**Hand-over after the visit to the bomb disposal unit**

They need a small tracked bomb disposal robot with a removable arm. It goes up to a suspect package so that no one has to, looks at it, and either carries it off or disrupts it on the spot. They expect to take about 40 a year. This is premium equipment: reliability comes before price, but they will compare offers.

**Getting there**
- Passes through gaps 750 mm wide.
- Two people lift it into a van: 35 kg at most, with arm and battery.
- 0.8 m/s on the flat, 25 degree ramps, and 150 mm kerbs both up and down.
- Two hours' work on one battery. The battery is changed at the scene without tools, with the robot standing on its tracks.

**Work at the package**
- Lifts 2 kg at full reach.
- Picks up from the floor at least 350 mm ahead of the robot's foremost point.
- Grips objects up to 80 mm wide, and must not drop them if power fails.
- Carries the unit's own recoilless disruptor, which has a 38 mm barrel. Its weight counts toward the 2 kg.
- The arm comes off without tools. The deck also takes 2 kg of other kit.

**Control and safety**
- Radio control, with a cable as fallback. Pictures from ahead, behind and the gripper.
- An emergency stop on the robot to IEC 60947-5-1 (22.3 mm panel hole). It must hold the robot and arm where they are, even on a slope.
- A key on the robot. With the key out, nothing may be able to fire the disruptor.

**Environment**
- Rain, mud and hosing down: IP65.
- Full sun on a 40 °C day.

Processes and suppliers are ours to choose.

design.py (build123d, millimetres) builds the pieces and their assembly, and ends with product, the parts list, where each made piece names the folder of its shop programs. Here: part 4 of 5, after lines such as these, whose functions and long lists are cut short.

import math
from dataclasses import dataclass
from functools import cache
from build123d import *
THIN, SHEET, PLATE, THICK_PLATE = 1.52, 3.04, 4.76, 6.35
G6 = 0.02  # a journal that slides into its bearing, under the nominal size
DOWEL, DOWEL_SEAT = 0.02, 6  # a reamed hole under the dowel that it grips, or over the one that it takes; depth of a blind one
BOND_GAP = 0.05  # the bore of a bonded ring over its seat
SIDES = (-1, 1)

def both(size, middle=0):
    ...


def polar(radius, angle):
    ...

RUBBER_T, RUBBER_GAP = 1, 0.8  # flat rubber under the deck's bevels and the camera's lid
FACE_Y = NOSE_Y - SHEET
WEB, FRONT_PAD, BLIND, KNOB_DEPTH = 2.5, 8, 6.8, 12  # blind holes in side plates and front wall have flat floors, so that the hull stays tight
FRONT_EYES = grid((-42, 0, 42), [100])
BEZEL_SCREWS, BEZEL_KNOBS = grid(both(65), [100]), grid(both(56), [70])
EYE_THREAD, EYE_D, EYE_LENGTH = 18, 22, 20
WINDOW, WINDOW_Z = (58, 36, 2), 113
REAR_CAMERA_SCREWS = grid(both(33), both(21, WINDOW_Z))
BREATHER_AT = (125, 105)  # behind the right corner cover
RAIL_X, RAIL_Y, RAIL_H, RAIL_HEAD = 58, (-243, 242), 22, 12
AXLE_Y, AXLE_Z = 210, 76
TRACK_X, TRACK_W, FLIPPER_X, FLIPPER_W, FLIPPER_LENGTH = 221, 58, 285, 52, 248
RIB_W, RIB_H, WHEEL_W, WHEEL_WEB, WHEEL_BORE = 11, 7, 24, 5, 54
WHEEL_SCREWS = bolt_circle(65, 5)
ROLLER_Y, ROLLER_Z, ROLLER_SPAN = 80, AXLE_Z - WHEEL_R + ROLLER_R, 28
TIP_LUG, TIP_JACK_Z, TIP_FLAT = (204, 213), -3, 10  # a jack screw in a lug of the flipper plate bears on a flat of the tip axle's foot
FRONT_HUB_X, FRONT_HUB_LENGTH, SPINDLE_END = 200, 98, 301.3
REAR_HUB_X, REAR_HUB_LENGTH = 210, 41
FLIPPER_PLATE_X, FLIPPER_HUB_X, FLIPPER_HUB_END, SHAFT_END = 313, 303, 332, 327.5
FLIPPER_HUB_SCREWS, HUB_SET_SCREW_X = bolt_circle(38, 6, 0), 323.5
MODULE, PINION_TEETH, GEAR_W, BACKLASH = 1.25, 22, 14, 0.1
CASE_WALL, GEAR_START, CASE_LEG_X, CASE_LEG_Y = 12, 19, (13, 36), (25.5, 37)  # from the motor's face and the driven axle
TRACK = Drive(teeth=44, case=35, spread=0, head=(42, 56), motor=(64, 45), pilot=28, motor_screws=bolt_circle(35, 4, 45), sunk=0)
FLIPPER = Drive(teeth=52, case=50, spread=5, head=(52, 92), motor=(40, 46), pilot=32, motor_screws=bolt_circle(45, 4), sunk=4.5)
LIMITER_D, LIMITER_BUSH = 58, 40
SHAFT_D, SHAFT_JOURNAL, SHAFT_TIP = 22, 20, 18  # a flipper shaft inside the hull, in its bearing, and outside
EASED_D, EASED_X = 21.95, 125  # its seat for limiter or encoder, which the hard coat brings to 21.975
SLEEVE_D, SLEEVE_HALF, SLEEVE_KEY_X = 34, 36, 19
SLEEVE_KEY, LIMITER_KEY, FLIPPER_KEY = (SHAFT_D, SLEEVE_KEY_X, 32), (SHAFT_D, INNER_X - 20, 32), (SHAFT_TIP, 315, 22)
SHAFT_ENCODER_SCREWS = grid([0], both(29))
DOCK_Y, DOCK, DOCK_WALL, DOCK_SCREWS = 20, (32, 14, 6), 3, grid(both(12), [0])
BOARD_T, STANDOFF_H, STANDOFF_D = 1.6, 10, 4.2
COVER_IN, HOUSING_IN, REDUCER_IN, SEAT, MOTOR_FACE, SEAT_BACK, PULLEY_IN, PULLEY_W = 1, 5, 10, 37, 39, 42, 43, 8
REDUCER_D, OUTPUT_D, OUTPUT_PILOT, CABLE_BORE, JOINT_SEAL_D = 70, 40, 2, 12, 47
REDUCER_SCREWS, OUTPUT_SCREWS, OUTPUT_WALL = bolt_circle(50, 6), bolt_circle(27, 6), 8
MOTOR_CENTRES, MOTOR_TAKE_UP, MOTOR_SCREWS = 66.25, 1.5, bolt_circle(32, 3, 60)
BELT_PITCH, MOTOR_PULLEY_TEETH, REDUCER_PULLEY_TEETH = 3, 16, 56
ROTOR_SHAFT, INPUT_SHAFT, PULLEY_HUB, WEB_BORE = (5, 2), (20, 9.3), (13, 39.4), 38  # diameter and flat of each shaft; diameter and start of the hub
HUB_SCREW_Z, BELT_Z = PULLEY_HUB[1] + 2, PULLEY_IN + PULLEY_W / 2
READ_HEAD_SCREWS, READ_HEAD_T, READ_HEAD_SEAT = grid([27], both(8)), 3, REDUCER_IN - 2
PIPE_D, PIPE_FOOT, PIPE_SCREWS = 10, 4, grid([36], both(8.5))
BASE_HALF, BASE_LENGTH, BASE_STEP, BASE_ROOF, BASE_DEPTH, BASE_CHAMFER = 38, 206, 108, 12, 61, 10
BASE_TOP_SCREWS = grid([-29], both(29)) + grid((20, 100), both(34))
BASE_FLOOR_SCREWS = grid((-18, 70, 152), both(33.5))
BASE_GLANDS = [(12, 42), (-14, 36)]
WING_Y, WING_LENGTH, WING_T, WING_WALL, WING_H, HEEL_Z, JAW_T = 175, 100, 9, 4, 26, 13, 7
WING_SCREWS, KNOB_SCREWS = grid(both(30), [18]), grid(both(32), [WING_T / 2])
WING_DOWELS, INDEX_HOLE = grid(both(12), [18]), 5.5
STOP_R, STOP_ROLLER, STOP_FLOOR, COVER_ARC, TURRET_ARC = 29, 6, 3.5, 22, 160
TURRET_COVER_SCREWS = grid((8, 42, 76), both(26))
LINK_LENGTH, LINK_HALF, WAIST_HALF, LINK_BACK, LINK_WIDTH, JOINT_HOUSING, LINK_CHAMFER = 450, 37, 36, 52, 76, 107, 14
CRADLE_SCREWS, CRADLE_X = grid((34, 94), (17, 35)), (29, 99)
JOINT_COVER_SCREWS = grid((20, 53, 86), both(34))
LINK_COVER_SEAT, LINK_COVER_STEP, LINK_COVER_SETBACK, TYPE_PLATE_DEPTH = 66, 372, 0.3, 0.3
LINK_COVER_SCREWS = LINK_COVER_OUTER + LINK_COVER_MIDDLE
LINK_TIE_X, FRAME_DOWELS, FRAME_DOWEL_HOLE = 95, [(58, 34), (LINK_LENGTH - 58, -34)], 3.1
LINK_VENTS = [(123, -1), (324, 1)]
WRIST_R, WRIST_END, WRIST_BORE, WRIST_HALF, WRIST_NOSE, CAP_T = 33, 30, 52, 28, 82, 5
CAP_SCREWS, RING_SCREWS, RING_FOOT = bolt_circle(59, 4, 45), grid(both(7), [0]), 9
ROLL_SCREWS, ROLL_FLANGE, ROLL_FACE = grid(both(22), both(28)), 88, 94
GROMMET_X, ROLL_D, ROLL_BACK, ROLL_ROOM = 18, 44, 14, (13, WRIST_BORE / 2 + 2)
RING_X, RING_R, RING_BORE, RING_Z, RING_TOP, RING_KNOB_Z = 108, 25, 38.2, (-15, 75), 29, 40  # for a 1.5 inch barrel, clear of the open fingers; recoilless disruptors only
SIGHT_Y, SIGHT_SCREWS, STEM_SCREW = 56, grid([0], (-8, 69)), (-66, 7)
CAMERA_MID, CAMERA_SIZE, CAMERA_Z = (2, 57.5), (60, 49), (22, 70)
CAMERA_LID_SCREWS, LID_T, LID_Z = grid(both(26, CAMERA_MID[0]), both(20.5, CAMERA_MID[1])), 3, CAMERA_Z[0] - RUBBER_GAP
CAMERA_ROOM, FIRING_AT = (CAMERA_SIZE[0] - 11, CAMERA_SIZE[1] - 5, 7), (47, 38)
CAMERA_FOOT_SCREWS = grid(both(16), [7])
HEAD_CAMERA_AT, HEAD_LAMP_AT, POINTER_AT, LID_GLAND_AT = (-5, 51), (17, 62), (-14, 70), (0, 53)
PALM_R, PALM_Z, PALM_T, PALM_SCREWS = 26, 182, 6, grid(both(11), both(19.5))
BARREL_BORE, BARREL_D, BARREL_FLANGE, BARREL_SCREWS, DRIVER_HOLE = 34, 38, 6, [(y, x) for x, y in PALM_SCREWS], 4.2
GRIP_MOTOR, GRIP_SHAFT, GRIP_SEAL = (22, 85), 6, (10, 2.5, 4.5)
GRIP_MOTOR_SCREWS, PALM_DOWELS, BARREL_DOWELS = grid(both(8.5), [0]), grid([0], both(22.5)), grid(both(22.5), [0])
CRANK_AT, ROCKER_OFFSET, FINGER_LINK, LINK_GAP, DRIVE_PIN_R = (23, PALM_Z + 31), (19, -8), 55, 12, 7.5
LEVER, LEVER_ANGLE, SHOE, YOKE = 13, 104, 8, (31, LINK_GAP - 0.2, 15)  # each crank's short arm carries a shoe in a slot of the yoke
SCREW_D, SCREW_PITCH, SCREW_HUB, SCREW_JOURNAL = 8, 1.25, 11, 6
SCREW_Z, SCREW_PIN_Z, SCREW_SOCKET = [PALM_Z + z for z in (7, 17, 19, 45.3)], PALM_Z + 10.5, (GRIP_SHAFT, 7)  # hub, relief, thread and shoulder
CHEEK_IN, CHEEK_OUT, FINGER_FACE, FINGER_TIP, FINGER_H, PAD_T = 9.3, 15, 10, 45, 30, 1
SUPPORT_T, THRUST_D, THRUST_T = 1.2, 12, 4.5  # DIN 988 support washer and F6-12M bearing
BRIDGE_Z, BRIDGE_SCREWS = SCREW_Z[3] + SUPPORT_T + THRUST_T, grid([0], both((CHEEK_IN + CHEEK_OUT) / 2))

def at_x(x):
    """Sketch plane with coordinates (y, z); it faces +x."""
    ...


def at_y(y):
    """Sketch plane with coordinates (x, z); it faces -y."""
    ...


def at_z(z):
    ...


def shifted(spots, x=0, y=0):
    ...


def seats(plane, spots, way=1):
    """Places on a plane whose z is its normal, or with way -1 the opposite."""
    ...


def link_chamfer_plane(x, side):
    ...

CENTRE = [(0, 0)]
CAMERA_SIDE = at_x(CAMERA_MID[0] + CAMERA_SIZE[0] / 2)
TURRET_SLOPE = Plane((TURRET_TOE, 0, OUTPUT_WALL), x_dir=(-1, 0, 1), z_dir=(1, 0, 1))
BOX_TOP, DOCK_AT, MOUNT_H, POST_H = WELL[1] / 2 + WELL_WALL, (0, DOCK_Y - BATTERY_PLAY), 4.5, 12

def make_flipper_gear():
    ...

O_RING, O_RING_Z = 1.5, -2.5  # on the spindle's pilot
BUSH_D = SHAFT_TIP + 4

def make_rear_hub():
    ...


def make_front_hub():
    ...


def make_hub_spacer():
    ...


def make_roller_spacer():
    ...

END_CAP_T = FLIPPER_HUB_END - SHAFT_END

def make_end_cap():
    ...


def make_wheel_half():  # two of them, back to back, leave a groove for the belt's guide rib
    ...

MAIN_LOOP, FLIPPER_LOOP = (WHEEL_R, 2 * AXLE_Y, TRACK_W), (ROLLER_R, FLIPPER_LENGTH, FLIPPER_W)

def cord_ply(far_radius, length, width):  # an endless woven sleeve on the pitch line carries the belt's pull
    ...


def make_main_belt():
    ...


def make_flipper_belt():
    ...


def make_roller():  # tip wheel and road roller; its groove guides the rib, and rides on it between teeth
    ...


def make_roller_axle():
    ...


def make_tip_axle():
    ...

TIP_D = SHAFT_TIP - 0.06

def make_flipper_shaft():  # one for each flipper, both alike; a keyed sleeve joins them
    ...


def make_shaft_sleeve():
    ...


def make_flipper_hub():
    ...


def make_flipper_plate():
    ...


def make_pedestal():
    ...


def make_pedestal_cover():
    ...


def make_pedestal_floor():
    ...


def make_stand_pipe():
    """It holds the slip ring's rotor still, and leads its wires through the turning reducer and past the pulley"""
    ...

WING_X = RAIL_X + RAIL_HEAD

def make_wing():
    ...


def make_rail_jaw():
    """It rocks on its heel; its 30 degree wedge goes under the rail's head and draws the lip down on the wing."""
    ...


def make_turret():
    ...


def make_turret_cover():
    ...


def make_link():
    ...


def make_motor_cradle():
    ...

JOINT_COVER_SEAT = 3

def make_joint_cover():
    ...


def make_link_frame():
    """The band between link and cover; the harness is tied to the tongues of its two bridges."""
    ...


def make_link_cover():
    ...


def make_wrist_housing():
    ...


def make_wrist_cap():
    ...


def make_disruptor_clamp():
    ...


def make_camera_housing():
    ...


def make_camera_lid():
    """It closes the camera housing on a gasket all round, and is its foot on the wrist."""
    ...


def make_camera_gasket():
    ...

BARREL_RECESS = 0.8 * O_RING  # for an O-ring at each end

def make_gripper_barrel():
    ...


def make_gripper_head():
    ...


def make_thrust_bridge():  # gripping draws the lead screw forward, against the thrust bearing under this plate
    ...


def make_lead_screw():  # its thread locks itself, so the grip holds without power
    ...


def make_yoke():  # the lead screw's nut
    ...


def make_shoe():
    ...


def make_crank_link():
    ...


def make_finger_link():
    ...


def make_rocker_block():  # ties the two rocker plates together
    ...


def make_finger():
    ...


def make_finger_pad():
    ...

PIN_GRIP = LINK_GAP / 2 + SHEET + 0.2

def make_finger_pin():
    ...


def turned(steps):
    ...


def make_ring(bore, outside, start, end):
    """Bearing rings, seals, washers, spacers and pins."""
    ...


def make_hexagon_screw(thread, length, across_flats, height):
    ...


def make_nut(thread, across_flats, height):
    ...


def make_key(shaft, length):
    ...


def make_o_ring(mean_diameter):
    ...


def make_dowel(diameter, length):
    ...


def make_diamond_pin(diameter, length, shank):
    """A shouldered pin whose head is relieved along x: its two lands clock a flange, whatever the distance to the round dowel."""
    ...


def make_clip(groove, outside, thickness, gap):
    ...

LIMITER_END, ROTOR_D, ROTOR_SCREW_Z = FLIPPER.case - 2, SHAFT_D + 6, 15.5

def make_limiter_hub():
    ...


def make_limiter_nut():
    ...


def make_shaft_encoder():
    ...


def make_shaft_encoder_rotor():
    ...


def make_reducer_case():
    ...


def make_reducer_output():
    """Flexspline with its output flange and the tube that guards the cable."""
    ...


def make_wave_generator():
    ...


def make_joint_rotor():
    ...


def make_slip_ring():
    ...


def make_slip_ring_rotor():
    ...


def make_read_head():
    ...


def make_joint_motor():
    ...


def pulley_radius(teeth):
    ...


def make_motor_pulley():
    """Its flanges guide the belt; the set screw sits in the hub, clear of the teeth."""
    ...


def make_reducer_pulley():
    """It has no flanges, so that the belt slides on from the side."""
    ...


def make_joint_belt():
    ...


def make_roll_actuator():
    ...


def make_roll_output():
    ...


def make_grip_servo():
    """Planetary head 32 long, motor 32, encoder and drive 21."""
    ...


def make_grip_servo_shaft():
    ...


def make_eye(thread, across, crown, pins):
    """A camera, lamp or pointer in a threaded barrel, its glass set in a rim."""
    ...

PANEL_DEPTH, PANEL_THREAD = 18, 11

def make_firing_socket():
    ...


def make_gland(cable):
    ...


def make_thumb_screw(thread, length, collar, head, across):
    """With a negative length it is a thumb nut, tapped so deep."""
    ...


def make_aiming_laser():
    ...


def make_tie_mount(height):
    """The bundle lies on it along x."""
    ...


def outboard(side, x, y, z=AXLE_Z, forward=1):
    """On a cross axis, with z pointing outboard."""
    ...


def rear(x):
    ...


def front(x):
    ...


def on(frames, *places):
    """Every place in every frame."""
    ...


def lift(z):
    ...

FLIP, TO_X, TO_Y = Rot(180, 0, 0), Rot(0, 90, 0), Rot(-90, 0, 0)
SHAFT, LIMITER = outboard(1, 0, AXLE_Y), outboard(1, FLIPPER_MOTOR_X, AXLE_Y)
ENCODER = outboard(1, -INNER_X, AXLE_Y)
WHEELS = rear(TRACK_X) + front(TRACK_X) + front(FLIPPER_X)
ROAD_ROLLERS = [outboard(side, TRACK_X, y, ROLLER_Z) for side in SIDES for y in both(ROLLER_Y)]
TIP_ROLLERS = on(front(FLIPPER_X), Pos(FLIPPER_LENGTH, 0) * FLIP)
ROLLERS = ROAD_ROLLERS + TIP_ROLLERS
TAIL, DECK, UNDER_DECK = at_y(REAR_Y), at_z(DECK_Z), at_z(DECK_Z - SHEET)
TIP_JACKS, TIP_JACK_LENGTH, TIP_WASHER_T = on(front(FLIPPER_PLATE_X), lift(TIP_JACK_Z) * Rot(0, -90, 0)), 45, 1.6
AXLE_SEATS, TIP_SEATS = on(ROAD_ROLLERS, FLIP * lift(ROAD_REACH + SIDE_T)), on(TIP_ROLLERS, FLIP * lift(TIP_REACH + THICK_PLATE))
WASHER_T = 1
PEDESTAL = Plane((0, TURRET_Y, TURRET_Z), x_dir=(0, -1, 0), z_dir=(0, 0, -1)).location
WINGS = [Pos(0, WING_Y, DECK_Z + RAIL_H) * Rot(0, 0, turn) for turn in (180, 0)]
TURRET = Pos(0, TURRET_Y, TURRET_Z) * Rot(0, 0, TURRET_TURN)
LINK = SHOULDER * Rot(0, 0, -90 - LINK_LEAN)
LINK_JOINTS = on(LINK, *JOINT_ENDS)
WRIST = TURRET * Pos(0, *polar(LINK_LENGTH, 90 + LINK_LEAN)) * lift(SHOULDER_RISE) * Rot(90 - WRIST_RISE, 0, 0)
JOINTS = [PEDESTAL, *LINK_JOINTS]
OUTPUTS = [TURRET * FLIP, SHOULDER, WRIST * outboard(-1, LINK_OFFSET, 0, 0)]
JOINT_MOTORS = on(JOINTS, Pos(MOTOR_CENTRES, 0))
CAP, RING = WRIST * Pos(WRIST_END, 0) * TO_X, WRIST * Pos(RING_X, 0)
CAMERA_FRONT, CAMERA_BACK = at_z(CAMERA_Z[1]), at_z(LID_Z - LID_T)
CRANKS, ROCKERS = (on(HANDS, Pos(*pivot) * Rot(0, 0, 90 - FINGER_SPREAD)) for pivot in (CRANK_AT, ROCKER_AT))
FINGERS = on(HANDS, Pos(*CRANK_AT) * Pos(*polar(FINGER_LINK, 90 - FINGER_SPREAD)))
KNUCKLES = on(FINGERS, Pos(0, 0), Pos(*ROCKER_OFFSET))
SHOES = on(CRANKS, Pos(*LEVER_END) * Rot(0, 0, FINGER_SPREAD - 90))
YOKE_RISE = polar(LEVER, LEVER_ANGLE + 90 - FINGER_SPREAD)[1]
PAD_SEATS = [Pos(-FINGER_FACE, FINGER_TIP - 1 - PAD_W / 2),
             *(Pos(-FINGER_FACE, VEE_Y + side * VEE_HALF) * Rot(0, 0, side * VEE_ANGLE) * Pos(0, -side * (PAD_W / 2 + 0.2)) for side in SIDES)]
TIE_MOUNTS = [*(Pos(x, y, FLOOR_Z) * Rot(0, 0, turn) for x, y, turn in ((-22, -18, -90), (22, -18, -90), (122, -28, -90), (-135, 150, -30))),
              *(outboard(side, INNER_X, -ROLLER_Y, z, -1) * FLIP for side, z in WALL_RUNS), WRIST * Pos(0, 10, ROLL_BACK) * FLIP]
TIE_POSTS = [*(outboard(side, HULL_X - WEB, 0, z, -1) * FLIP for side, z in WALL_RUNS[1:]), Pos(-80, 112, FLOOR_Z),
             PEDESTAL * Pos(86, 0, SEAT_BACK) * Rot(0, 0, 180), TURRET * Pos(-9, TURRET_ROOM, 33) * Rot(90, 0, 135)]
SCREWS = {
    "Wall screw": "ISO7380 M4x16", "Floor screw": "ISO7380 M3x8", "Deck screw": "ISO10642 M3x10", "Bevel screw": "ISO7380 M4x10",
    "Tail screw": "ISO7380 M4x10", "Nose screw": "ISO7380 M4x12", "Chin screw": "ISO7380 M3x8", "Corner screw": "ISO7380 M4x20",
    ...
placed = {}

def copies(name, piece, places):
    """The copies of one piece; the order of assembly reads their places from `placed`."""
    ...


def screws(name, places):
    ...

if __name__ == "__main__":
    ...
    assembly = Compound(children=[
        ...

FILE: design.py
        *copies("Shaft bush", turned([(SHAFT_TIP, -10), (BUSH_D, -10, 0.4), (BUSH_D, 0), (30, 0), (30, 1.5), (SHAFT_TIP, 1.5)]), front(SPINDLE_END)),  # Shaft bush
        *copies("Flipper shaft", make_flipper_shaft(), front(0)),  # Flipper shaft
        *copies("Shaft sleeve", make_shaft_sleeve(), [SHAFT]),  # Shaft sleeve
        *screws("Sleeve screw", on(SHAFT, *(Pos(0, SLEEVE_D / 2, z) * TO_Y for z in both(SLEEVE_KEY_X)))),  # Sleeve screw
        *copies("Shaft key", make_key(*FLIPPER_KEY[::2]), front(FLIPPER_KEY[1])),  # Shaft key
        *copies("Long key", make_key(*LIMITER_KEY[::2]), [*front(SLEEVE_KEY_X), SHAFT * lift(LIMITER_KEY[1])]),  # Long key
        *copies("Limiter hub", make_limiter_hub(), [LIMITER]),  # Limiter hub
        *copies("Flipper gear", make_flipper_gear(), [LIMITER * lift(GEAR_START)]),  # Flipper gear
        *copies("Limiter nut", make_limiter_nut(), [LIMITER * lift(GEAR_START + GEAR_W)]),  # Limiter nut
        *copies("Shaft encoder", make_shaft_encoder(), [ENCODER]),  # Shaft encoder
        *copies("Shaft encoder rotor", make_shaft_encoder_rotor(), [ENCODER * Rot(0, 0, 90)]),  # Shaft encoder rotor
        *screws("Rotor screw", [ENCODER * Pos(0, EASED_D / 2 + 4, ROTOR_SCREW_Z) * TO_Y]),  # Rotor screw
        *screws("Encoder screw", on(ENCODER, *seats(at_z(3), SHAFT_ENCODER_SCREWS))),  # Encoder screw
        *copies("Rear hub", make_rear_hub(), rear(REAR_HUB_X)),  # Rear hub
        *copies("Front hub", make_front_hub(), front(FRONT_HUB_X)),  # Front hub
        *copies("Hub bearing inner", make_ring(30, 35.4, 0, 9), on(front(FRONT_HUB_X), lift(0), lift(FRONT_HUB_LENGTH - 9))),  # Hub bearing inner
        *copies("Hub bearing outer", make_ring(35.5, 47, 0, 9), on(front(FRONT_HUB_X), lift(0), lift(FRONT_HUB_LENGTH - 9))),  # Hub bearing outer
        *copies("Hub spacer", make_hub_spacer(), front(FRONT_HUB_X + FRONT_HUB_LENGTH / 2)),  # Hub spacer
        *copies("Spindle circlip", make_clip(28.6, 34.6, 1.5, 4), front(FRONT_HUB_X + FRONT_HUB_LENGTH)),  # Spindle circlip
        *copies("Wheel half", make_wheel_half(), on(WHEELS, FLIP, Location())),  # Wheel half
        *screws("Wheel screw", on(WHEELS[:2] + on(WHEELS[2:4], FLIP) + WHEELS[4:], *seats(at_z(WHEEL_WEB), WHEEL_SCREWS))),  # Wheel screw
        *copies("End cap", make_end_cap(), rear(REAR_HUB_X + REAR_HUB_LENGTH) + front(SHAFT_END)),  # End cap
        *screws("End screw", rear(REAR_HUB_X + REAR_HUB_LENGTH + END_CAP_T) + front(FLIPPER_HUB_END)),  # End screw
        *copies("Main belt", make_main_belt(), [outboard(1, x, -AXLE_Y) for x in both(TRACK_X)]),  # Main belt
        *copies("Flipper belt", make_flipper_belt(), [outboard(1, x, AXLE_Y) for x in both(FLIPPER_X)]),  # Flipper belt
        *copies("Main ply", cord_ply(*MAIN_LOOP), placed["Main belt"]),  # Main ply
        *copies("Flipper ply", cord_ply(*FLIPPER_LOOP), placed["Flipper belt"]),  # Flipper ply
        *copies("Roller", make_roller(), ROLLERS),  # Roller
        *copies("Roller axle", make_roller_axle(), ROAD_ROLLERS),  # Roller axle
        *copies("Tip axle", make_tip_axle(), TIP_ROLLERS),  # Tip axle
        *copies("Roller bearing inner", make_ring(12, 15, 0, 5), on(on(ROLLERS, FLIP, Location()), lift(ROLLER_SPAN / 2 - 5))),  # Roller bearing inner
        *copies("Roller bearing outer", make_ring(15.1, 21, 0, 5), on(on(ROLLERS, FLIP, Location()), lift(ROLLER_SPAN / 2 - 5))),  # Roller bearing outer
        *copies("Roller spacer", make_roller_spacer(), ROLLERS),  # Roller spacer
        *copies("Roller washer", make_ring(5.3, 15, 0, 1), on(ROLLERS, lift(ROLLER_SPAN / 2))),  # Roller washer
        *screws("Roller screw", on(ROLLERS, lift(ROLLER_SPAN / 2 + 1))),  # Roller screw
        *copies("Axle washer", make_ring(6.4, 11, 0, WASHER_T), AXLE_SEATS),  # Axle washer
        *copies("Tip washer", make_ring(6.4, 12, 0, TIP_WASHER_T), TIP_SEATS),  # Tip washer
        *screws("Axle bolt", on(AXLE_SEATS, lift(WASHER_T)) + on(TIP_SEATS, lift(TIP_WASHER_T))),  # Axle bolt
        *copies("Tip jack screw", make_hexagon_screw(5, TIP_JACK_LENGTH, 8, 3.5), on(TIP_JACKS, lift(TIP_FLAT + TIP_JACK_LENGTH - FLIPPER_LENGTH))),  # Tip jack screw
        *copies("Flipper hub", make_flipper_hub(), front(FLIPPER_HUB_X)),  # Flipper hub
        *copies("Flipper plate", make_flipper_plate(), front(FLIPPER_PLATE_X)),  # Flipper plate
        *screws("Flipper screw", on(front(FLIPPER_PLATE_X), *seats(at_z(0), FLIPPER_HUB_SCREWS, -1))),  # Flipper screw
        *screws("Hub screw", on(front(HUB_SET_SCREW_X), Pos(0, TIP_D / 2 + 10) * TO_Y)),  # Hub screw
        *copies("Pedestal", make_pedestal(), [PEDESTAL]),  # Pedestal
        *copies("Pedestal cover", make_pedestal_cover(), [PEDESTAL]),  # Pedestal cover
        *copies("Pedestal floor", make_pedestal_floor(), [PEDESTAL * lift(BASE_DEPTH)]),  # Pedestal floor
        *screws("Pedestal cover screw", on(PEDESTAL, *seats(at_z(COVER_IN), BASE_TOP_SCREWS, -1))),  # Pedestal cover screw
        *screws("Pedestal floor screw", on(PEDESTAL, *seats(at_z(BASE_DEPTH + THIN), BASE_FLOOR_SCREWS))),  # Pedestal floor screw
        *copies("Gland", make_gland(5.4), on(PEDESTAL, *seats(at_x(BASE_LENGTH), BASE_GLANDS))),  # Gland
        *copies("Camera gland", make_gland(4.2), on(WRIST, *seats(CAMERA_BACK, [LID_GLAND_AT], -1))),  # Camera gland
        *copies("Wing", make_wing(), WINGS),  # Wing
        *screws("Wing screw", on(WINGS, *seats(at_x(BASE_HALF + WING_WALL), WING_SCREWS))),  # Wing screw
        *copies("Wing dowel", make_dowel(4, 10), on(WINGS, *seats(at_x(BASE_HALF + WING_WALL - 10), WING_DOWELS))),  # Wing dowel
        *copies("Index pin", make_dowel(5, 12), on(WINGS, Pos(RAIL_X, 0, WING_T - 12))),  # Index pin
        *copies("Rail jaw", make_rail_jaw(), on(WINGS, Pos(WING_X, 0))),  # Rail jaw
        *copies("Jaw knob", make_thumb_screw(5, 16, 3, 10, 18), on(WINGS, *seats(at_x(WING_X + JAW_T), KNOB_SCREWS))),  # Jaw knob
        *copies("Reducer case", make_reducer_case(), JOINTS),  # Reducer case
        *copies("Flexspline", make_reducer_output(), OUTPUTS),  # Flexspline
        *copies("Wave generator", make_wave_generator(), JOINTS),  # Wave generator
        *screws("Reducer screw", on(JOINTS, *seats(at_z(SEAT_BACK), REDUCER_SCREWS))),  # Reducer screw
        *screws("Output screw", on(OUTPUTS, *seats(at_z(-OUTPUT_WALL), OUTPUT_SCREWS, -1))),  # Output screw
        *copies("Encoder ring", make_ring(OUTPUT_D + BOND_GAP, 46, REDUCER_IN - 4.5, REDUCER_IN - 0.5), OUTPUTS),  # Encoder ring
        *copies("Read head", make_read_head(), JOINTS),  # Read head
        *screws("Read head screw", on(JOINTS, *seats(at_z(READ_HEAD_SEAT), READ_HEAD_SCREWS, -1))),  # Read head screw
        *copies("Joint seal", make_ring(OUTPUT_D, JOINT_SEAL_D, COVER_IN, HOUSING_IN), JOINTS),  # Joint seal
        *copies("Joint motor", make_joint_motor(), JOINT_MOTORS),  # Joint motor
        *copies("Joint rotor", make_joint_rotor(), JOINT_MOTORS),  # Joint rotor
        *screws("Motor screw", on(JOINT_MOTORS, *seats(at_z(SEAT_BACK), MOTOR_SCREWS))),  # Motor screw
        *copies("Motor pulley", make_motor_pulley(), JOINT_MOTORS),  # Motor pulley
        *copies("Reducer pulley", make_reducer_pulley(), JOINTS),  # Reducer pulley
        *screws("Pulley screw", on(JOINT_MOTORS, Pos(ROTOR_SHAFT[1] + 4, 0, HUB_SCREW_Z) * TO_X) + on(JOINTS, Pos(INPUT_SHAFT[1] + 4, 0, BELT_Z) * TO_X)),  # Pulley screw
        *copies("Joint belt", make_joint_belt(), on(JOINTS, lift(BELT_Z))),  # Joint belt
        *copies("Stop roller", make_dowel(STOP_ROLLER, STOP_ROLLER), [PEDESTAL * Pos(*polar(STOP_R, 180 + COVER_ARC), STOP_FLOOR) * FLIP]),  # Stop roller
        *copies("Turret", make_turret(), [TURRET]),  # Turret
        *copies("Slip ring", make_slip_ring(), OUTPUTS[:1]),  # Slip ring
        *copies("Slip ring rotor", make_slip_ring_rotor(), [PEDESTAL]),  # Slip ring rotor
        *copies("Stand pipe", make_stand_pipe(), [PEDESTAL]),  # Stand pipe
        *screws("Pipe screw", on(PEDESTAL, *seats(at_z(SEAT_BACK + PIPE_FOOT), PIPE_SCREWS))),  # Pipe screw
        *copies("Turret cover", make_turret_cover(), [TURRET * TURRET_SLOPE.location]),  # Turret cover
        *screws("Turret cover screw", on(TURRET, *seats(TURRET_SLOPE.offset(THIN), TURRET_COVER_SCREWS))),  # Turret cover screw
        *copies("Link", make_link(), [LINK]),  # Link
        *copies("Vent", turned([(0, -4), (5, -4), (5, 0), (8, 0), (8, 2.5, 0.6), (0, 2.5)]), on(LINK, *(link_chamfer_plane(*vent).location for vent in LINK_VENTS))),  # Vent
        *copies("Motor cradle", make_motor_cradle(), LINK_JOINTS),  # Motor cradle
        *screws("Cradle screw", on(LINK_JOINTS, *(at for side in SIDES for at in seats(at_y(side * LINK_HALF), CRADLE_SCREWS, -side)))),  # Cradle screw
        *copies("Joint cover", make_joint_cover(), LINK_JOINTS),  # Joint cover
        *screws("Joint cover screw", on(LINK_JOINTS, *seats(at_z(JOINT_COVER_SEAT), JOINT_COVER_SCREWS, -1))),  # Joint cover screw
        *copies("Link frame", make_link_frame(), [LINK * lift(LINK_BACK)]),  # Link frame
        *copies("Frame dowel", make_dowel(3, 10), on(LINK, *seats(at_z(LINK_BACK - DOWEL_SEAT + 0.5), FRAME_DOWELS))),  # Frame dowel
        *copies("Link cover", make_link_cover(), [LINK]),  # Link cover
        *screws("Link cover screw", on(LINK, *seats(at_z(LINK_COVER_SEAT), LINK_COVER_SCREWS))),  # Link cover screw
        *copies("Wrist housing", make_wrist_housing(), [WRIST]),  # Wrist housing
        *copies("Grommet", make_ring(4.6, 9, -WRIST_R - 1, 1 - WRIST_BORE / 2), [WRIST * Pos(GROMMET_X, 0)]),  # Grommet
        *copies("Wrist cap", make_wrist_cap(), [CAP]),  # Wrist cap
        *screws("Cap screw", on(CAP, *seats(at_z(CAP_T), CAP_SCREWS))),  # Cap screw
        *copies("Disruptor clamp", make_disruptor_clamp(), [RING]),  # Disruptor clamp
        *screws("Clamp screw", on(CAP, *seats(at_z(CAP_T + RING_FOOT), RING_SCREWS))),  # Clamp screw
        *copies("Clamp knob", make_thumb_screw(6, 16, 12, 10, 23), on(RING, *seats(at_x(RING_R + 7), [(0, RING_KNOB_Z)]))),  # Clamp knob
        *screws("Stem screw", on(RING, *seats(at_z(RING_Z[0]), [STEM_SCREW], -1))),  # Stem screw
        *copies("Aiming laser", make_aiming_laser(), [RING]),  # Aiming laser
        *screws("Sight screw", on(RING, *seats(at_y(RING_TOP + 4), SIGHT_SCREWS, -1))),  # Sight screw
        *copies("Camera housing", make_camera_housing(), [WRIST]),  # Camera housing
        *copies("Camera lid", make_camera_lid(), [WRIST]),  # Camera lid
        *copies("Camera gasket", make_camera_gasket(), [WRIST * lift(LID_Z - (RUBBER_T - RUBBER_GAP) / 2)]),  # Camera gasket
        *copies("Firing socket", make_firing_socket(), on(WRIST, *seats(CAMERA_SIDE, [FIRING_AT]))),  # Firing socket
        *copies("Pointer", make_eye(12, 15, 5, 2), on(WRIST, *seats(CAMERA_FRONT, [POINTER_AT]))),  # Pointer
        *copies("Gland nut", make_nut(12, 15, 3), [WRIST * Pos(*LID_GLAND_AT, LID_Z), *seats(TAIL.offset(-WEB), [BREATHER_AT], -1)]),  # Gland nut
        *screws("Camera lid screw", on(WRIST, *seats(CAMERA_BACK, CAMERA_LID_SCREWS, -1))),  # Camera lid screw
        *screws("Camera foot screw", on(WRIST, *seats(at_y(WRIST_R + LID_T), CAMERA_FOOT_SCREWS, -1))),  # Camera foot screw
        *copies("Roll actuator", make_roll_actuator(), [WRIST]),  # Roll actuator
        *copies("Roll output", make_roll_output(), [WRIST]),  # Roll output
        *screws("Roll screw", on(WRIST, *seats(at_z(ROLL_FLANGE), ROLL_SCREWS))),  # Roll screw
        *copies("Gripper barrel", make_gripper_barrel(), [WRIST]),  # Gripper barrel
        *copies("Palm dowel", make_dowel(3, 10), on(WRIST, *seats(at_z(ROLL_FACE + DOWEL_SEAT), BARREL_DOWELS[:1], -1), *seats(at_z(PALM_Z - DOWEL_SEAT), PALM_DOWELS))),  # Palm dowel
        *copies("Diamond pin", make_diamond_pin(3, 10, DOWEL_SEAT), on(WRIST, *seats(at_z(ROLL_FACE + DOWEL_SEAT), BARREL_DOWELS[1:], -1))),  # Diamond pin
        *copies("Barrel O-ring", make_o_ring(BARREL_D - O_RING), on(WRIST, lift(ROLL_FACE + BARREL_RECESS / 2), lift(PALM_Z - BARREL_RECESS / 2))),  # Barrel O-ring
        *screws("Barrel screw", on(WRIST, *seats(at_z(ROLL_FACE + BARREL_FLANGE), BARREL_SCREWS))),  # Barrel screw
        *copies("Gripper head", make_gripper_head(), [WRIST]),  # Gripper head
        *screws("Palm screw", on(WRIST, *seats(at_z(PALM_Z + PALM_T), PALM_SCREWS))),  # Palm screw
        *copies("Grip seal", make_ring(GRIP_SHAFT - G6, *GRIP_SEAL), [WRIST * lift(PALM_Z)]),  # Grip seal
        *copies("Grip servo", make_grip_servo(), [WRIST * lift(PALM_Z)]),  # Grip servo
        *copies("Grip servo shaft", make_grip_servo_shaft(), [WRIST * lift(PALM_Z)]),  # Grip servo shaft
        *copies("Grip servo washer", make_ring(2.2, 4.5, 0, WASHER_T), on(WRIST, *seats(at_z(PALM_Z + PALM_T), GRIP_MOTOR_SCREWS))),  # Grip servo washer
        *screws("Grip servo screw", on(placed["Grip servo washer"], lift(WASHER_T))),  # Grip servo screw
        *copies("Thrust washer", make_ring(6.2, THRUST_D, PALM_Z + PALM_T, SCREW_Z[0]), [WRIST]),  # Thrust washer
        *copies("Lead screw", make_lead_screw(), [WRIST]),  # Lead screw
        *copies("Cross pin", make_ring(0, 2, 0, 10), [WRIST * Pos(-5, 0, SCREW_PIN_Z) * TO_X]),  # Cross pin
        *copies("Yoke", make_yoke(), [WRIST * lift(CRANK_AT[1] + YOKE_RISE)]),  # Yoke
        *copies("Support washer", make_ring(SCREW_JOURNAL, THRUST_D, 0, SUPPORT_T), [WRIST * lift(SCREW_Z[3])]),  # Support washer
        *copies("Thrust bearing inner", make_ring(SCREW_JOURNAL, THRUST_D, -THRUST_T, -2.3), [WRIST * lift(BRIDGE_Z)]),  # Thrust bearing inner
        *copies("Thrust bearing outer", make_ring(SCREW_JOURNAL + 0.2, THRUST_D, -THRUST_T / 2, 0), [WRIST * lift(BRIDGE_Z)]),  # Thrust bearing outer
        *copies("Thrust bridge", make_thrust_bridge(), [WRIST * lift(BRIDGE_Z)]),  # Thrust bridge
        *screws("Bridge screw", on(WRIST, *seats(at_z(BRIDGE_Z + PLATE), BRIDGE_SCREWS))),  # Bridge screw
        *copies("Shoe", make_shoe(), SHOES),  # Shoe
        *copies("Shoe pin", make_ring(0, 4, 0, 18), on(SHOES, lift(-9))),  # Shoe pin
        *copies("Rocker block", make_rocker_block(), CRANKS + ROCKERS),  # Rocker block
        *copies("Crank link", make_crank_link(), on(CRANKS, lift(LINK_GAP / 2), lift(-LINK_GAP / 2 - SHEET))),  # Crank link
        *copies("Finger link", make_finger_link(), on(ROCKERS, lift(LINK_GAP / 2), FLIP * lift(LINK_GAP / 2))),  # Finger link
        *copies("Drive pin", make_ring(0, 3, 0, 18), on(CRANKS + ROCKERS, Pos(DRIVE_PIN_R, 0, -9))),  # Drive pin
        *copies("Pivot pin", make_ring(0, 4, 0, 2 * CHEEK_OUT), on(CRANKS + ROCKERS, lift(-CHEEK_OUT))),  # Pivot pin
        *copies("Finger", make_finger(), FINGERS),  # Finger
        *copies("Finger pad", make_finger_pad(), on(on(FINGERS, *PAD_SEATS), Rot(0, -90, 0))),  # Finger pad
        *copies("Finger pin", make_finger_pin(), KNUCKLES),  # Finger pin
        *copies("Finger clip", make_clip(3.2, 7, 0.6, 2.7), on(KNUCKLES, lift(PIN_GRIP + 0.05))),  # Finger clip
        *copies("Tie mount", make_tie_mount(MOUNT_H), TIE_MOUNTS),  # Tie mount
        *copies("Tie post", make_tie_mount(POST_H), TIE_POSTS),  # Tie post
    ])

    # ============================================================ pieces
    TAN, BLACK, BARE, BLACK_PLASTIC = "#b09772 paint", "#1b1c20 paint", "aluminium", "black plastic"
    AL, AL_SHEET, AL_HARD, POM = "aluminium 6061-T6", "aluminium 5052-H32", "aluminium 7075-T6", "acetal (POM)"
    ANODISED = "#1d1e22 anodised"

    def made(material, finish, *names):
        return {name: {"folder": name.lower().replace(" ", "_"), "material": material, "finish": finish} for name in names}

    def bought(what, grams, finish="steel", material="steel", threads=()):
        return {"bought": what, "grams": grams, "finish": finish, "material": material, **({"threads": list(threads)} if threads else {})}

    def tapped(spots, d, pitch, start, end, male=False):
        return [{"male": male, "d": d, "pitch": pitch, "from": [*spot, start], "to": [*spot, end]} for spot in spots]

    def threaded(d, pitch, start, end):
        return tapped(CENTRE, d, pitch, start, end, True)

    def set_screw_hole(inner, outer, z):
        return [{"male": False, "d": 3, "pitch": 0.5, "from": [outer, 0, z], "to": [inner, 0, z]}]

    TRACK_MOTOR = "flat brushless geared motor 24 V 150 W 4000 rpm, 64 mm, with 42 mm planetary head 15:1, Hall sensors, spring brake"
    FLIPPER_MOTOR = "brushless geared motor 24 V 60 W 3000 rpm with 52 mm planetary head 250:1, 30 Nm and 45 Nm peak, Hall sensors, spring brake"
    JOINT_MOTOR = "flat brushless motor 24 V 80 W 0.17 Nm, Hall sensors, spring brake"
    REDUCER = "hollow strain wave reducer size 20, flat cup series, 70 mm, 100:1, 34 Nm mean and 57 Nm peak, with crossed roller bearing"
    ROLL = "servo actuator 24 V 15 W, gearbox 100:1, 2 Nm, with spring brake, CAN drive, absolute encoder and 4-way slip ring, sealed output IP65"
    GRIP = "geared servo motor 22 mm 24 V 10 W, 0.6 Nm at 100 rpm, with CAN drive, bus terminator and encoder"
    SLIP_RING = "capsule slip ring 16 mm, 12 gold rings of 2 A, with ten leads and one 75 ohm coax"

    STOP = "emergency stop switch 22 mm, 40 mm mushroom, short body 18 mm deep, 2 NC, 24 V 3 A, IP65"
    SHAFT_ENCODER = "hollow shaft absolute encoder 22 mm, 5 V, SSI at 3.3 V"
    BIG_THREAD, SMALL_THREAD = threaded(22, 1, 0, -PANEL_THREAD), threaded(12, 1, 0, -PANEL_THREAD)

    pieces = {
        **made(AL, TAN, "Rear panel", "Pedestal", "Pedestal cover", "Wing", "Turret", "Link", "Joint cover"),
        **made(AL_SHEET, TAN, "Deck", "Nose plate", "Left corner cover", "Right corner cover", "Turret cover", "Link frame"),
        **made(AL, ANODISED, "Left side plate", "Right side plate", "Front wall", "Bezel knob", "Handle", "Axle housing", "Rear hub", "Front hub",
               "End cap", "Accessory post", "Rail jaw", "Wrist housing", "Wrist cap", "Disruptor clamp", "Camera housing", "Gripper barrel",
               "Gripper head", "Thrust bridge", "Rocker block", "Floor", "Battery hatch", "Tension block", "Camera lid"),
        **made(AL, BARE, "Track gear case", "Flipper gear case", "Gear spacer", "Motor cradle", "Floor beam", "Hub spacer", "Roller spacer"),
        **made(AL, "#55575c anodised", "Finger"),
        **made(AL_SHEET, ANODISED, "Pedestal floor"),
        **made(AL_HARD, ANODISED, "Spindle", "Flipper shaft", "Flipper hub", "Flipper plate", "Roller axle", "Tip axle", "Finger link", "Crank link"),
        **made(AL_HARD, BARE, "Shaft sleeve"),
        **made("aluminium 6063-T6", ANODISED, "Rail"),
        **made("stainless steel 420", "stainless steel", "Rear axle"),
        **made("case-hardening steel 16MnCr5", "blackened steel", "Pinion", "Flipper pinion", "Track gear", "Flipper gear"),
        **made("stainless steel 303", "stainless steel", "Finger pin", "Lead screw"),
        **made("phosphor bronze", "bronze", "Yoke"),
        **made(POM, BLACK_PLASTIC, "Bezel", "Wheel half", "Roller", "Shoe"),
        **made("rubber NR", "black rubber", "Main belt", "Flipper belt"),
        **made("rubber NBR", "#cfcabb rubber", "Finger pad"),
        **made("silicone", "black rubber", "Camera gasket"),
        **made("foam", "black rubber", "Battery pad", "Deck gasket"),
        **made("PC", "clear", "Rear window"),
        **made("PA12", TAN, "Link cover"),
        **made("PA12", BLACK_PLASTIC, "Rail plug", "Battery box", "Stand pipe"),
        **made("FR4", "green plastic", "Main board", "Axis board"),
        **{name: {"bought": standard, "finish": "blackened steel"} for name, standard in SCREWS.items()},
        "Standoff": bought(f"blind self-clinching standoff M3x{STANDOFF_H}", 1, threads=tapped(CENTRE, 3, 0.5, STANDOFF_H, 4)),
        "Jack nut": {"bought": "ISO4032 M5"},
        "Tip jack screw": {"bought": f"ISO4017 M5x{TIP_JACK_LENGTH}", "finish": "blackened steel"},
        "Gland": {"bought": "GLAND M12", "finish": "chrome"},
        "Camera gland": {"bought": "GLAND M12", "finish": "chrome"},
        "Tip washer": {"bought": "ISO7089 M6"},
        "Cross pin": {"bought": "ISO2338 2x10"},
        "Shoe pin": {"bought": "ISO2338 4x18"},
        "Drive pin": {"bought": "ISO2338 3x18"},
        "Pivot pin": {"bought": "ISO2338 4x30"},
        "Case dowel": {"bought": "ISO2338 5x20"},
        "Index pin": {"bought": "ISO2338 5x12"},
        "Wing dowel": {"bought": "ISO2338 4x10"},
        "Frame dowel": {"bought": "ISO2338 3x10"},
        "Palm dowel": {"bought": "ISO2338 3x10"},
        "Diamond pin": bought("shouldered diamond locating pin, head 2.98 x 4, press-fit shank 2 m6 x 6, hardened stainless", 0.3),
        "Stop roller": bought("cylindrical roller 6x6, hardened stainless", 1.3),
        "Finger clip": {"bought": "DIN6799 3.2"},
        **{f"Axle bearing {ring}": {"bought": "BEARING 6002"} for ring in ("inner", "outer")},
        **{f"Wheel bearing {ring}": bought("ball bearing 6302-2RS 15x42x13", grams) for ring, grams in (("inner", 25), ("outer", 57))},
        "Bearing circlip": bought("circlip DIN 472 42x1.75, stainless", 6),
        **{f"Roller bearing {ring}": bought("ball bearing 6801-2RS 12x21x5, stainless", 3) for ring in ("inner", "outer")},
        **{f"Shaft bearing {ring}": bought("ball bearing 6904-2RS 20x37x9", 18) for ring in ("inner", "outer")},
        **{f"Hub bearing {ring}": bought("ball bearing 6906-2RS 30x47x9", 24) for ring in ("inner", "outer")},
        "Axle seal": bought("shaft lip seal 15x42x7 NBR", 12, "black rubber", "rubber NBR"),
        "Shaft seal": bought("shaft lip seal 20x30x5 NBR", 4, "black rubber", "rubber NBR"),
        "Joint seal": bought("shaft lip seal G 40x47x4 NBR", 3, "black rubber", "rubber NBR"),
        "Housing O-ring": bought("O-ring 93x2 NBR", 1.1, "black rubber", "rubber NBR"),
        "Hatch O-ring": bought("O-ring 98x2 NBR", 1.2, "black rubber", "rubber NBR"),
        "Barrel O-ring": bought("O-ring 35x1.5 NBR", 0.3, "black rubber", "rubber NBR"),
        "Grip seal": bought("shaft lip seal G 6x10x2 NBR", 0.2, "black rubber", "rubber NBR"),
        "Bevel washer": bought("soft rubber washer 4x8x1", 0.05, "black rubber", "rubber EPDM"),
        "Spindle O-ring": bought("O-ring 41x1.5 NBR", 0.3, "black rubber", "rubber NBR"),
        **{f"{name} washer": bought(f"bonded sealing washer M{size}, stainless with NBR", grams)
           for name, size, grams in (("Case", 5, 0.4), ("Axle", 6, 0.4), ("Rail", 4, 0.3), ("Handle", 6, 0.4), ("Rear camera", 2.5, 0.1),
                                     ("Hatch", 5, 0.4), ("Grip servo", 2, 0.1))},
        **{f"Thrust bearing {ring}": bought("thrust ball bearing F6-12M 6x12x4.5, stainless", 1.1) for ring in ("inner", "outer")},
        "Support washer": bought("hardened support washer DIN 988 6x12x1.2", 0.8),
        "Thrust washer": bought("polymer thrust washer 6x12x1", 0.1, "grey plastic", "PA6"),
        "Pinion bush": bought("PTFE-lined wrapped plain bush 20x23x5", 4),
        "Main ply": bought("endless woven polyester sleeve 1240 x 54", 40, "black fabric", "fabric"),
        "Flipper ply": bought("endless woven polyester sleeve 800 x 48", 23, "black fabric", "fabric"),
        "Shaft bush": bought("flanged polymer plain bush 18x22x11.5", 2, "grey plastic", "PA6"),
        "Spindle circlip": bought("circlip DIN 471 30x1.5, stainless", 3),
        "Roller washer": bought("wide washer ISO 7093 M5, stainless", 1),
        "Motor key": bought("parallel key DIN 6885 A 4x4x18", 2),
        "Gear key": bought("parallel key DIN 6885 A 5x5x12", 2),
        "Hub key": bought("parallel key DIN 6885 A 4x4x20", 2),
        "Shaft key": bought("parallel key DIN 6885 A 6x6x22", 6),
        "Long key": bought("parallel key DIN 6885 A 6x6x32", 9),
        "Corner spacer": bought("round spacer 4.3x8x14", 1, BARE, "aluminium"),
        "Large panel nut": bought("panel nut M22x1", 5, "brass", "brass", tapped(CENTRE, 22, 1, 0, 4)),
        "Small panel nut": bought("panel nut M12x1", 3, "brass", "brass", tapped(CENTRE, 12, 1, 0, 3)),
        "Reset nut": bought("panel nut M19x1", 3, "brass", "brass", tapped(CENTRE, 19, 1, 0, 3)),
        "Gland nut": bought("gland lock nut M12x1.5", 2, "chrome", "brass", tapped(CENTRE, 12, 1.5, 0, 3)),
        "Jaw knob": bought("fluted thumb screw M5x16", 7, BLACK_PLASTIC, threads=threaded(5, 0.8, 0, -16)),
        "Clamp knob": bought("fluted thumb screw M6x16", 14, BLACK_PLASTIC, threads=threaded(6, 1, 0, -16)),
        "Hatch nut": bought("fluted thumb nut M5", 7, BLACK_PLASTIC, threads=tapped(CENTRE, 5, 0.8, 0, 11)),
        "Hatch plate": bought("engraved self-adhesive plate 60x40x0.8: PULL POWER KEY FIRST", 2, "yellow plastic", "ABS"),
        "Vent": bought("membrane vent plug M5", 1, BLACK_PLASTIC, "PA6", threaded(5, 0.8, 0, -4)),
        "Hull vent": bought("membrane vent plug M12x1.5, IP67", 3, BLACK_PLASTIC, "PA6", threaded(12, 1.5, 0, -10)),
        "Grommet": bought("rubber cable grommet sleeve 4x9", 1, "black rubber", "rubber EPDM"),
        "Track motor": bought(TRACK_MOTOR, 850, "#303236 paint", threads=tapped(TRACK.motor_screws, 4, 0.7, 0, -10)),
        "Track motor shaft": bought(TRACK_MOTOR, 50),
        "Flipper motor": bought(FLIPPER_MOTOR, 1240, "#303236 paint", threads=tapped(FLIPPER.motor_screws, 4, 0.7, 0, -10)),
        "Flipper motor shaft": bought(FLIPPER_MOTOR, 50),
        "Limiter hub": bought("friction torque limiter 80 Nm: keyed clamp hub with lining", 305, threads=threaded(LIMITER_BUSH, 1.5, GEAR_START + GEAR_W - 1, LIMITER_END)),
        "Limiter nut": bought("friction torque limiter 80 Nm: adjusting nut with disc spring and lining", 120, threads=tapped(CENTRE, LIMITER_BUSH, 1.5, 0, 14)),
        "Shaft encoder": bought(SHAFT_ENCODER, 30, BLACK_PLASTIC, "aluminium"),
        "Shaft encoder rotor": bought(SHAFT_ENCODER, 10, BARE, "aluminium", set_screw_hole(SHAFT_D / 2, ROTOR_D / 2, ROTOR_SCREW_Z)),
        "Reducer case": bought(REDUCER, 410, threads=tapped(REDUCER_SCREWS, 4, 0.7, SEAT, SEAT - 9) + tapped(READ_HEAD_SCREWS, 2, 0.4, REDUCER_IN, REDUCER_IN + 6)),
        "Flexspline": bought(REDUCER, 170, threads=tapped(OUTPUT_SCREWS, 5, 0.8, -OUTPUT_PILOT, 10 - OUTPUT_PILOT)),
        "Wave generator": bought(REDUCER, 70),
        "Encoder ring": bought("magnetic code ring 40x46x4", 10),
        "Read head": bought("multi-turn absolute encoder read head 5 V, SSI at 3.3 V, with non-volatile turn counter and leads", 3, BLACK_PLASTIC, "aluminium"),
        "Joint motor": bought(JOINT_MOTOR, 170, "#303236 paint", threads=tapped(MOTOR_SCREWS, 3, 0.5, MOTOR_FACE, MOTOR_FACE - 7)),
        "Joint rotor": bought(JOINT_MOTOR, 6),
        "Motor pulley": bought("timing pulley HTD 3M, 16 teeth, flanged, with hub and D bore 5", 5, BARE, "aluminium",
                               set_screw_hole(ROTOR_SHAFT[1], PULLEY_HUB[0] / 2, HUB_SCREW_Z)),
        "Reducer pulley": bought("timing pulley HTD 3M, 56 teeth, no flanges, D bore 20", 38, BARE, "aluminium",
                                 set_screw_hole(INPUT_SHAFT[1], pulley_radius(REDUCER_PULLEY_TEETH), BELT_Z)),
        "Joint belt": bought("timing belt HTD 246-3M-6", 4, "black rubber", "rubber CR"),
        "Slip ring": bought(SLIP_RING, 8, BLACK_PLASTIC, "PA6"),
        "Slip ring rotor": bought(SLIP_RING, 3, BLACK_PLASTIC, "PA6"),
        "Roll actuator": bought(ROLL, 325, BLACK, "aluminium"),
        "Roll output": bought(ROLL, 75, threads=tapped(BARREL_SCREWS, 3, 0.5, ROLL_FACE, ROLL_FLANGE + 0.4)),
        "Grip servo": bought(GRIP, 145, threads=tapped(GRIP_MOTOR_SCREWS, 2, 0.4, 0, -6)),
        "Grip servo shaft": bought(GRIP, 5),
        "Camera": bought("colour bullet camera M18, 12 V 1 W, IP67", 22, "#4a4c48 paint", "aluminium", threaded(EYE_THREAD, 1, 0, -EYE_LENGTH)),
        "Lamp": bought("LED lamp M18, 12 V 2 W, IP67", 14, "#e9e6d8 plastic", "aluminium", threaded(EYE_THREAD, 1, 0, -EYE_LENGTH)),
        "Pointer": bought("red laser pointer M12, 12 V 0.3 W, IP67", 8, "#8e2a2a paint", "aluminium", threaded(12, 1, 0, -EYE_LENGTH)),
        "Rear camera": bought("camera module with infrared ring, 12 V 2 W", 45, "#55554a paint", "aluminium", tapped(shifted(REAR_CAMERA_SCREWS, 0, -WINDOW_Z), 2.5, 0.45, 0, -5)),
        "Aiming laser": bought("aiming laser in ring mount, with its own cell and switch", 110, BLACK, "aluminium"),
        "Stop switch": bought(STOP, 25, BLACK_PLASTIC, "PA6-GF30", BIG_THREAD),
        "Stop mushroom": bought(STOP, 10, "#d0202e plastic", "PA6"),
        "Power switch": bought("key switch 22 mm with a key of its own, 1 NO, 24 V 5 A, key comes out only when off, IP65", 35, BLACK_PLASTIC, "aluminium", BIG_THREAD),
        "Reset button": bought("momentary push switch 19 mm, 24 V 2 A, IP67", 15, BLACK_PLASTIC, "aluminium", threaded(19, 1, 0, -PANEL_THREAD)),
        "Firing socket": bought("circular socket M8 2-pole 4 A with cap and leads, IP67", 5, BLACK_PLASTIC, "aluminium", threaded(8, 1, 0, -7)),
        "Arming switch": bought("key switch 22 mm with cap, 2 NO, 24 V 3 A, key comes out only when off, IP67", 30, BLACK_PLASTIC, "aluminium", BIG_THREAD),
        "Charge socket": bought("circular socket 6-pole 30 V 3 A for charger or tether, with cap, IP67", 12, BLACK_PLASTIC, "aluminium", SMALL_THREAD),
        "Arm socket": bought("circular jam nut socket 10-pole 7.5 A, IP67", 22, "#4d4632 paint", "aluminium", BIG_THREAD + threaded(20, 1, 3, 15)),
        "Arm plug": bought("circular plug 10-pole 7.5 A with cable clamp, IP67", 30, "#4d4632 paint", "aluminium", tapped(CENTRE, 20, 1, 5, 15)),
        "Dust cap": bought("dust cap with chain for the 10-pole socket", 6, BLACK, "aluminium"),
        "Antenna socket": bought("bulkhead adapter TNC to SMA", 18, "#30384a paint", "brass", SMALL_THREAD + threaded(11, 0.9, 2, 12)),
        "Antenna": bought("swivel antenna 2.4 GHz, TNC", 22, "#cfc8b4 plastic", "ABS", tapped(CENTRE, 11, 0.9, 4, 12)),
        "Battery": bought("lithium-ion battery pack 7S4P 25.2 V 12 Ah with protection board and thermistor", 1400, "#27509c plastic", "ABS"),
        "Battery dock": bought("potted panel connector XT60, 30 A", 10, "yellow plastic", "PA6", tapped(DOCK_SCREWS, 3, 0.5, DOCK[2], DOCK[2] - 4)),
        "Radio": bought("radio modem with video encoder, 12 V 6 W", 130, BARE, "aluminium"),
        "Tie mount": bought("adhesive cable tie mount 12x12", 0.4, "white plastic", "PA6"),
        "Tie post": bought("adhesive stand-off cable tie mount 12x12x12", 0.7, "white plastic", "PA6"),
    }
    pieces["Bezel knob"]["threads"] = threaded(6, 1, -2, -10)
    pieces["Lead screw"]["threads"] = threaded(SCREW_D, SCREW_PITCH, SCREW_Z[3], SCREW_Z[2])
    pieces["Yoke"]["threads"] = tapped(CENTRE, SCREW_D, SCREW_PITCH, *both(YOKE[2] / 2))
    pieces["Front wall"]["threads"] = [{"male": False, "d": d, "pitch": 1, "from": [x, FACE_Y, z], "to": [x, FACE_Y - depth, z]}
                                       for d, depth, spots in ((6, KNOB_DEPTH, BEZEL_KNOBS), (EYE_THREAD, FRONT_PAD, FRONT_EYES)) for x, z in spots]
    pieces["Camera housing"]["threads"] = [thread for d, spots in ((EYE_THREAD, [HEAD_CAMERA_AT, HEAD_LAMP_AT]), (12, [POINTER_AT]))
                                           for thread in tapped(spots, d, 1, CAMERA_Z[1], CAMERA_Z[1] - 5)]
    pieces["Camera housing"]["threads"].append({"male": False, "d": 8, "pitch": 1, "from": [CAMERA_SIDE.origin.X, *FIRING_AT],
                                                "to": [CAMERA_MID[0] + CAMERA_ROOM[0] / 2, *FIRING_AT]})

    # ============================================================ bodies and joins
    def every(*names):
        return [f"{name}-{k + 1}" for name in names for k in range(len(placed[name]))]

    def nth(k, *names):
        """Copy k, counted from 0, of each piece."""
        return [f"{name}-{k + 1}" for name in names]

    def lot(name, k, count):
        """The k-th run of `count` copies."""
        return every(name)[k * count:(k + 1) * count]

    def joint_fixed(k):
        return [*nth(k, "Reducer case", "Read head", "Joint seal", "Joint motor", "Joint belt"), *nth(k + 3, "Axis board"), *lot("Board screw", k + 3, 4),
                *lot("Reducer screw", k, 6), *lot("Read head screw", k, 2), *lot("Motor screw", k, 3)]

    def joint_driven(k):
        return nth(k, "Flexspline", "Encoder ring") + lot("Output screw", k, 6)

    HANDED = list(enumerate(("left", "right")))
    ARM_AXES = list(enumerate(("turret", "shoulder", "wrist tilt")))
    ROLLER_NAMES = ["left rear roller", "left front roller", "right rear roller", "right front roller", "left tip wheel", "right tip wheel"]

    bodies = {
        "hull": ["Floor-1"],
        "flippers": [*every("Flipper shaft", "Shaft sleeve", "Sleeve screw", "Shaft key", "Long key", "Limiter hub", "Flipper gear", "Limiter nut", "Shaft encoder rotor",
                            "Rotor screw", "Shaft bearing inner", "Flipper hub", "Flipper plate", "Flipper screw", "Hub screw", "Tip axle", "Flipper belt", "Flipper ply"),
                     *every("Tip washer", "Tip jack screw"), *lot("Jack nut", 1, 2), *lot("End cap", 1, 2), *lot("End screw", 1, 2), *lot("Roller bearing inner", 2, 4),
                     *(copy for k in (4, 5) for copy in nth(k, "Roller spacer", "Roller washer", "Roller screw", "Axle bolt"))],
        "flipper pinion": ["Flipper motor shaft-1", "Flipper pinion-1", *nth(2, "Motor key", "Pinion screw")],
        "turret": [*every("Turret", "Turret cover", "Turret cover screw", "Slip ring"), "Tie post-5", *joint_driven(0), *joint_driven(1)],
        "link": [*every("Link", "Vent", "Motor cradle", "Cradle screw", "Joint cover", "Joint cover screw", "Link frame", "Frame dowel", "Link cover", "Link cover screw"),
                 *joint_fixed(1), *joint_fixed(2)],
        "wrist": [*every("Wrist housing", "Grommet", "Wrist cap", "Cap screw", "Disruptor clamp", "Clamp screw", "Stem screw", "Aiming laser", "Sight screw", "Camera housing",
                         "Camera lid", "Camera gasket", "Firing socket", "Pointer", "Camera lid screw", "Camera foot screw", "Roll actuator", "Roll screw"),
                  "Camera-2", "Lamp-3", "Camera gland-1", "Gland nut-1", "Tie mount-8", *joint_driven(2)],
        "clamp knob": ["Clamp knob-1"],
        "palm": every("Roll output", "Gripper barrel", "Barrel O-ring", "Barrel screw", "Gripper head", "Palm screw", "Palm dowel", "Diamond pin", "Grip seal", "Grip servo",
                      "Grip servo washer", "Grip servo screw", "Thrust washer", "Pivot pin", "Thrust bearing outer", "Thrust bridge", "Bridge screw"),
        "lead screw": every("Grip servo shaft", "Lead screw", "Cross pin", "Support washer", "Thrust bearing inner"),
        "yoke": ["Yoke-1"],
        "stop button": ["Stop mushroom-1"],
        "turret stop": ["Stop roller-1"],
        **{name: nth(k, "Roller") + lot("Roller bearing outer", k, 2) for k, name in enumerate(ROLLER_NAMES)},
    }
    for k, hand in HANDED:
        bodies |= {
            f"{hand} drive wheel": [*nth(k, "Rear axle", "Track gear", "Gear spacer", "Gear key", "Hub key", "Rear hub", "End cap", "End screw"),
                                    *nth(k, "Axle bearing inner", "Wheel bearing inner"), *lot("Wheel half", k, 2), *lot("Wheel screw", k, 5)],
            f"{hand} pinion": nth(k, "Track motor shaft", "Motor key", "Pinion", "Pinion screw"),
            f"{hand} front wheel": [*nth(k, "Front hub"), *lot("Hub bearing outer", k, 2), *lot("Wheel half", k + 2, 2), *lot("Wheel half", k + 4, 2),
                                    *lot("Wheel screw", k + 2, 5), *lot("Wheel screw", k + 4, 5)],
            f"{hand} crank": nth(k, "Rocker block", "Drive pin", "Shoe pin") + lot("Crank link", k, 2),
            f"{hand} shoe": nth(k, "Shoe"),
            f"{hand} rocker": nth(k + 2, "Rocker block", "Drive pin") + lot("Finger link", k, 2),
            f"{hand} finger": nth(k, "Finger") + lot("Finger pad", k, 3) + lot("Finger pin", k, 2) + lot("Finger clip", k, 2),
        }
    for k, axis in ARM_AXES:
        bodies |= {f"{axis} input": nth(k, "Wave generator", "Reducer pulley") + nth(k + 3, "Pulley screw"),
                   f"{axis} rotor": nth(k, "Joint rotor", "Motor pulley", "Pulley screw")}

    def joined(how, parts, hosts):
        """The parts, shared out evenly among their hosts."""
        return [[part, hosts[k * len(hosts) // len(parts)], how] for k, part in enumerate(parts)]

    joins = [
        *joined("press", every("Standoff"), ["Floor-1"]),  # clinched: the sheet flows into a groove under their heads
        *joined("overmould", every("Main belt", "Flipper belt"), every("Main ply", "Flipper ply")),
        ["Pinion bush-1", "Right side plate-1", "press"],
        *joined("press", every("Axle bearing inner", "Wheel bearing inner"), every("Rear axle", "Rear axle")),
        *joined("press", every("Axle bearing outer", "Wheel bearing outer"), every("Track gear case", "Axle housing")),
        *joined("snap", every("Bearing circlip"), every("Axle housing")),
        *joined("press", every("Axle seal"), every("Axle housing")),
        *(join for name in ("Shaft seal", "Shaft bearing outer", "Shaft bush") for join in joined("press", every(name), every("Spindle"))),
        *joined("snap", every("Spindle circlip"), every("Spindle")),
        *joined("press", every("Case dowel"), every("Axle housing", "Right side plate")),
        ["Limiter hub-1", "Flipper shaft-2", "clamp"],  # keyed, and held endwise by its own set screw
        *joined("press", every("Hub bearing outer"), every("Front hub")),
        *joined("press", every("Roller bearing outer"), every("Roller")),
        *(join for pin, host in (("Wing dowel", "Pedestal"), ("Index pin", "Wing"), ("Frame dowel", "Link"), ("Palm dowel", "Gripper barrel"))
          for join in joined("press", every(pin), every(host))),
        ["Diamond pin-1", "Gripper barrel-1", "press"],
        # Each code ring slides on by hand, against a 0.5 setting shim on the reducer's case, and is bonded with retaining compound, so that no
        # press loads the crossed roller bearing.
        *joined("glue", every("Encoder ring"), every("Flexspline")),
        *joined("press", every("Joint seal"), every("Pedestal cover", "Joint cover")),
        *joined("press", every("Pivot pin"), every("Gripper head")),
        *joined("press", every("Drive pin"), every("Rocker block")),
        *joined("press", every("Crank link", "Finger link"), every("Drive pin")),
        *joined("press", every("Crank link"), every("Shoe pin")),
        *joined("press", every("Finger pin"), every("Finger")),
        *joined("snap", every("Finger clip"), every("Finger pin")),
        *joined("glue", every("Finger pad"), every("Finger")),
        ["Cross pin-1", "Lead screw-1", "press"], ["Grip seal-1", "Gripper head-1", "press"], ["Grommet-1", "Wrist housing-1", "press"],
        ["Slip ring-1", "Turret-1", "glue"], ["Dust cap-1", "Deck-1", "rests"],
        *([wall, other, "glue"] for wall in every("Rear panel", "Front wall", "Floor") for other in every("Left side plate", "Right side plate")),
        *joined("glue", every("Rear panel", "Front wall", "Floor beam", "Battery box"), ["Floor-1"]),
        *joined("glue", every("Left side plate", "Battery dock"), ["Battery box-1"]),
        *joined("glue", every("Bevel washer"), every("Left side plate", "Right side plate", "Left side plate", "Front wall", "Right side plate")),
        *joined("glue", every("Rail plug"), every("Rail")),
        *joined("glue", ["Camera-1", "Lamp-1", "Lamp-2", "Camera-2", "Lamp-3", "Pointer-1"], every("Front wall", "Camera housing")),
        ["Rear window-1", "Rear panel-1", "glue"], ["Battery pad-1", "Battery hatch-1", "glue"], ["Hatch plate-1", "Battery hatch-1", "glue"],
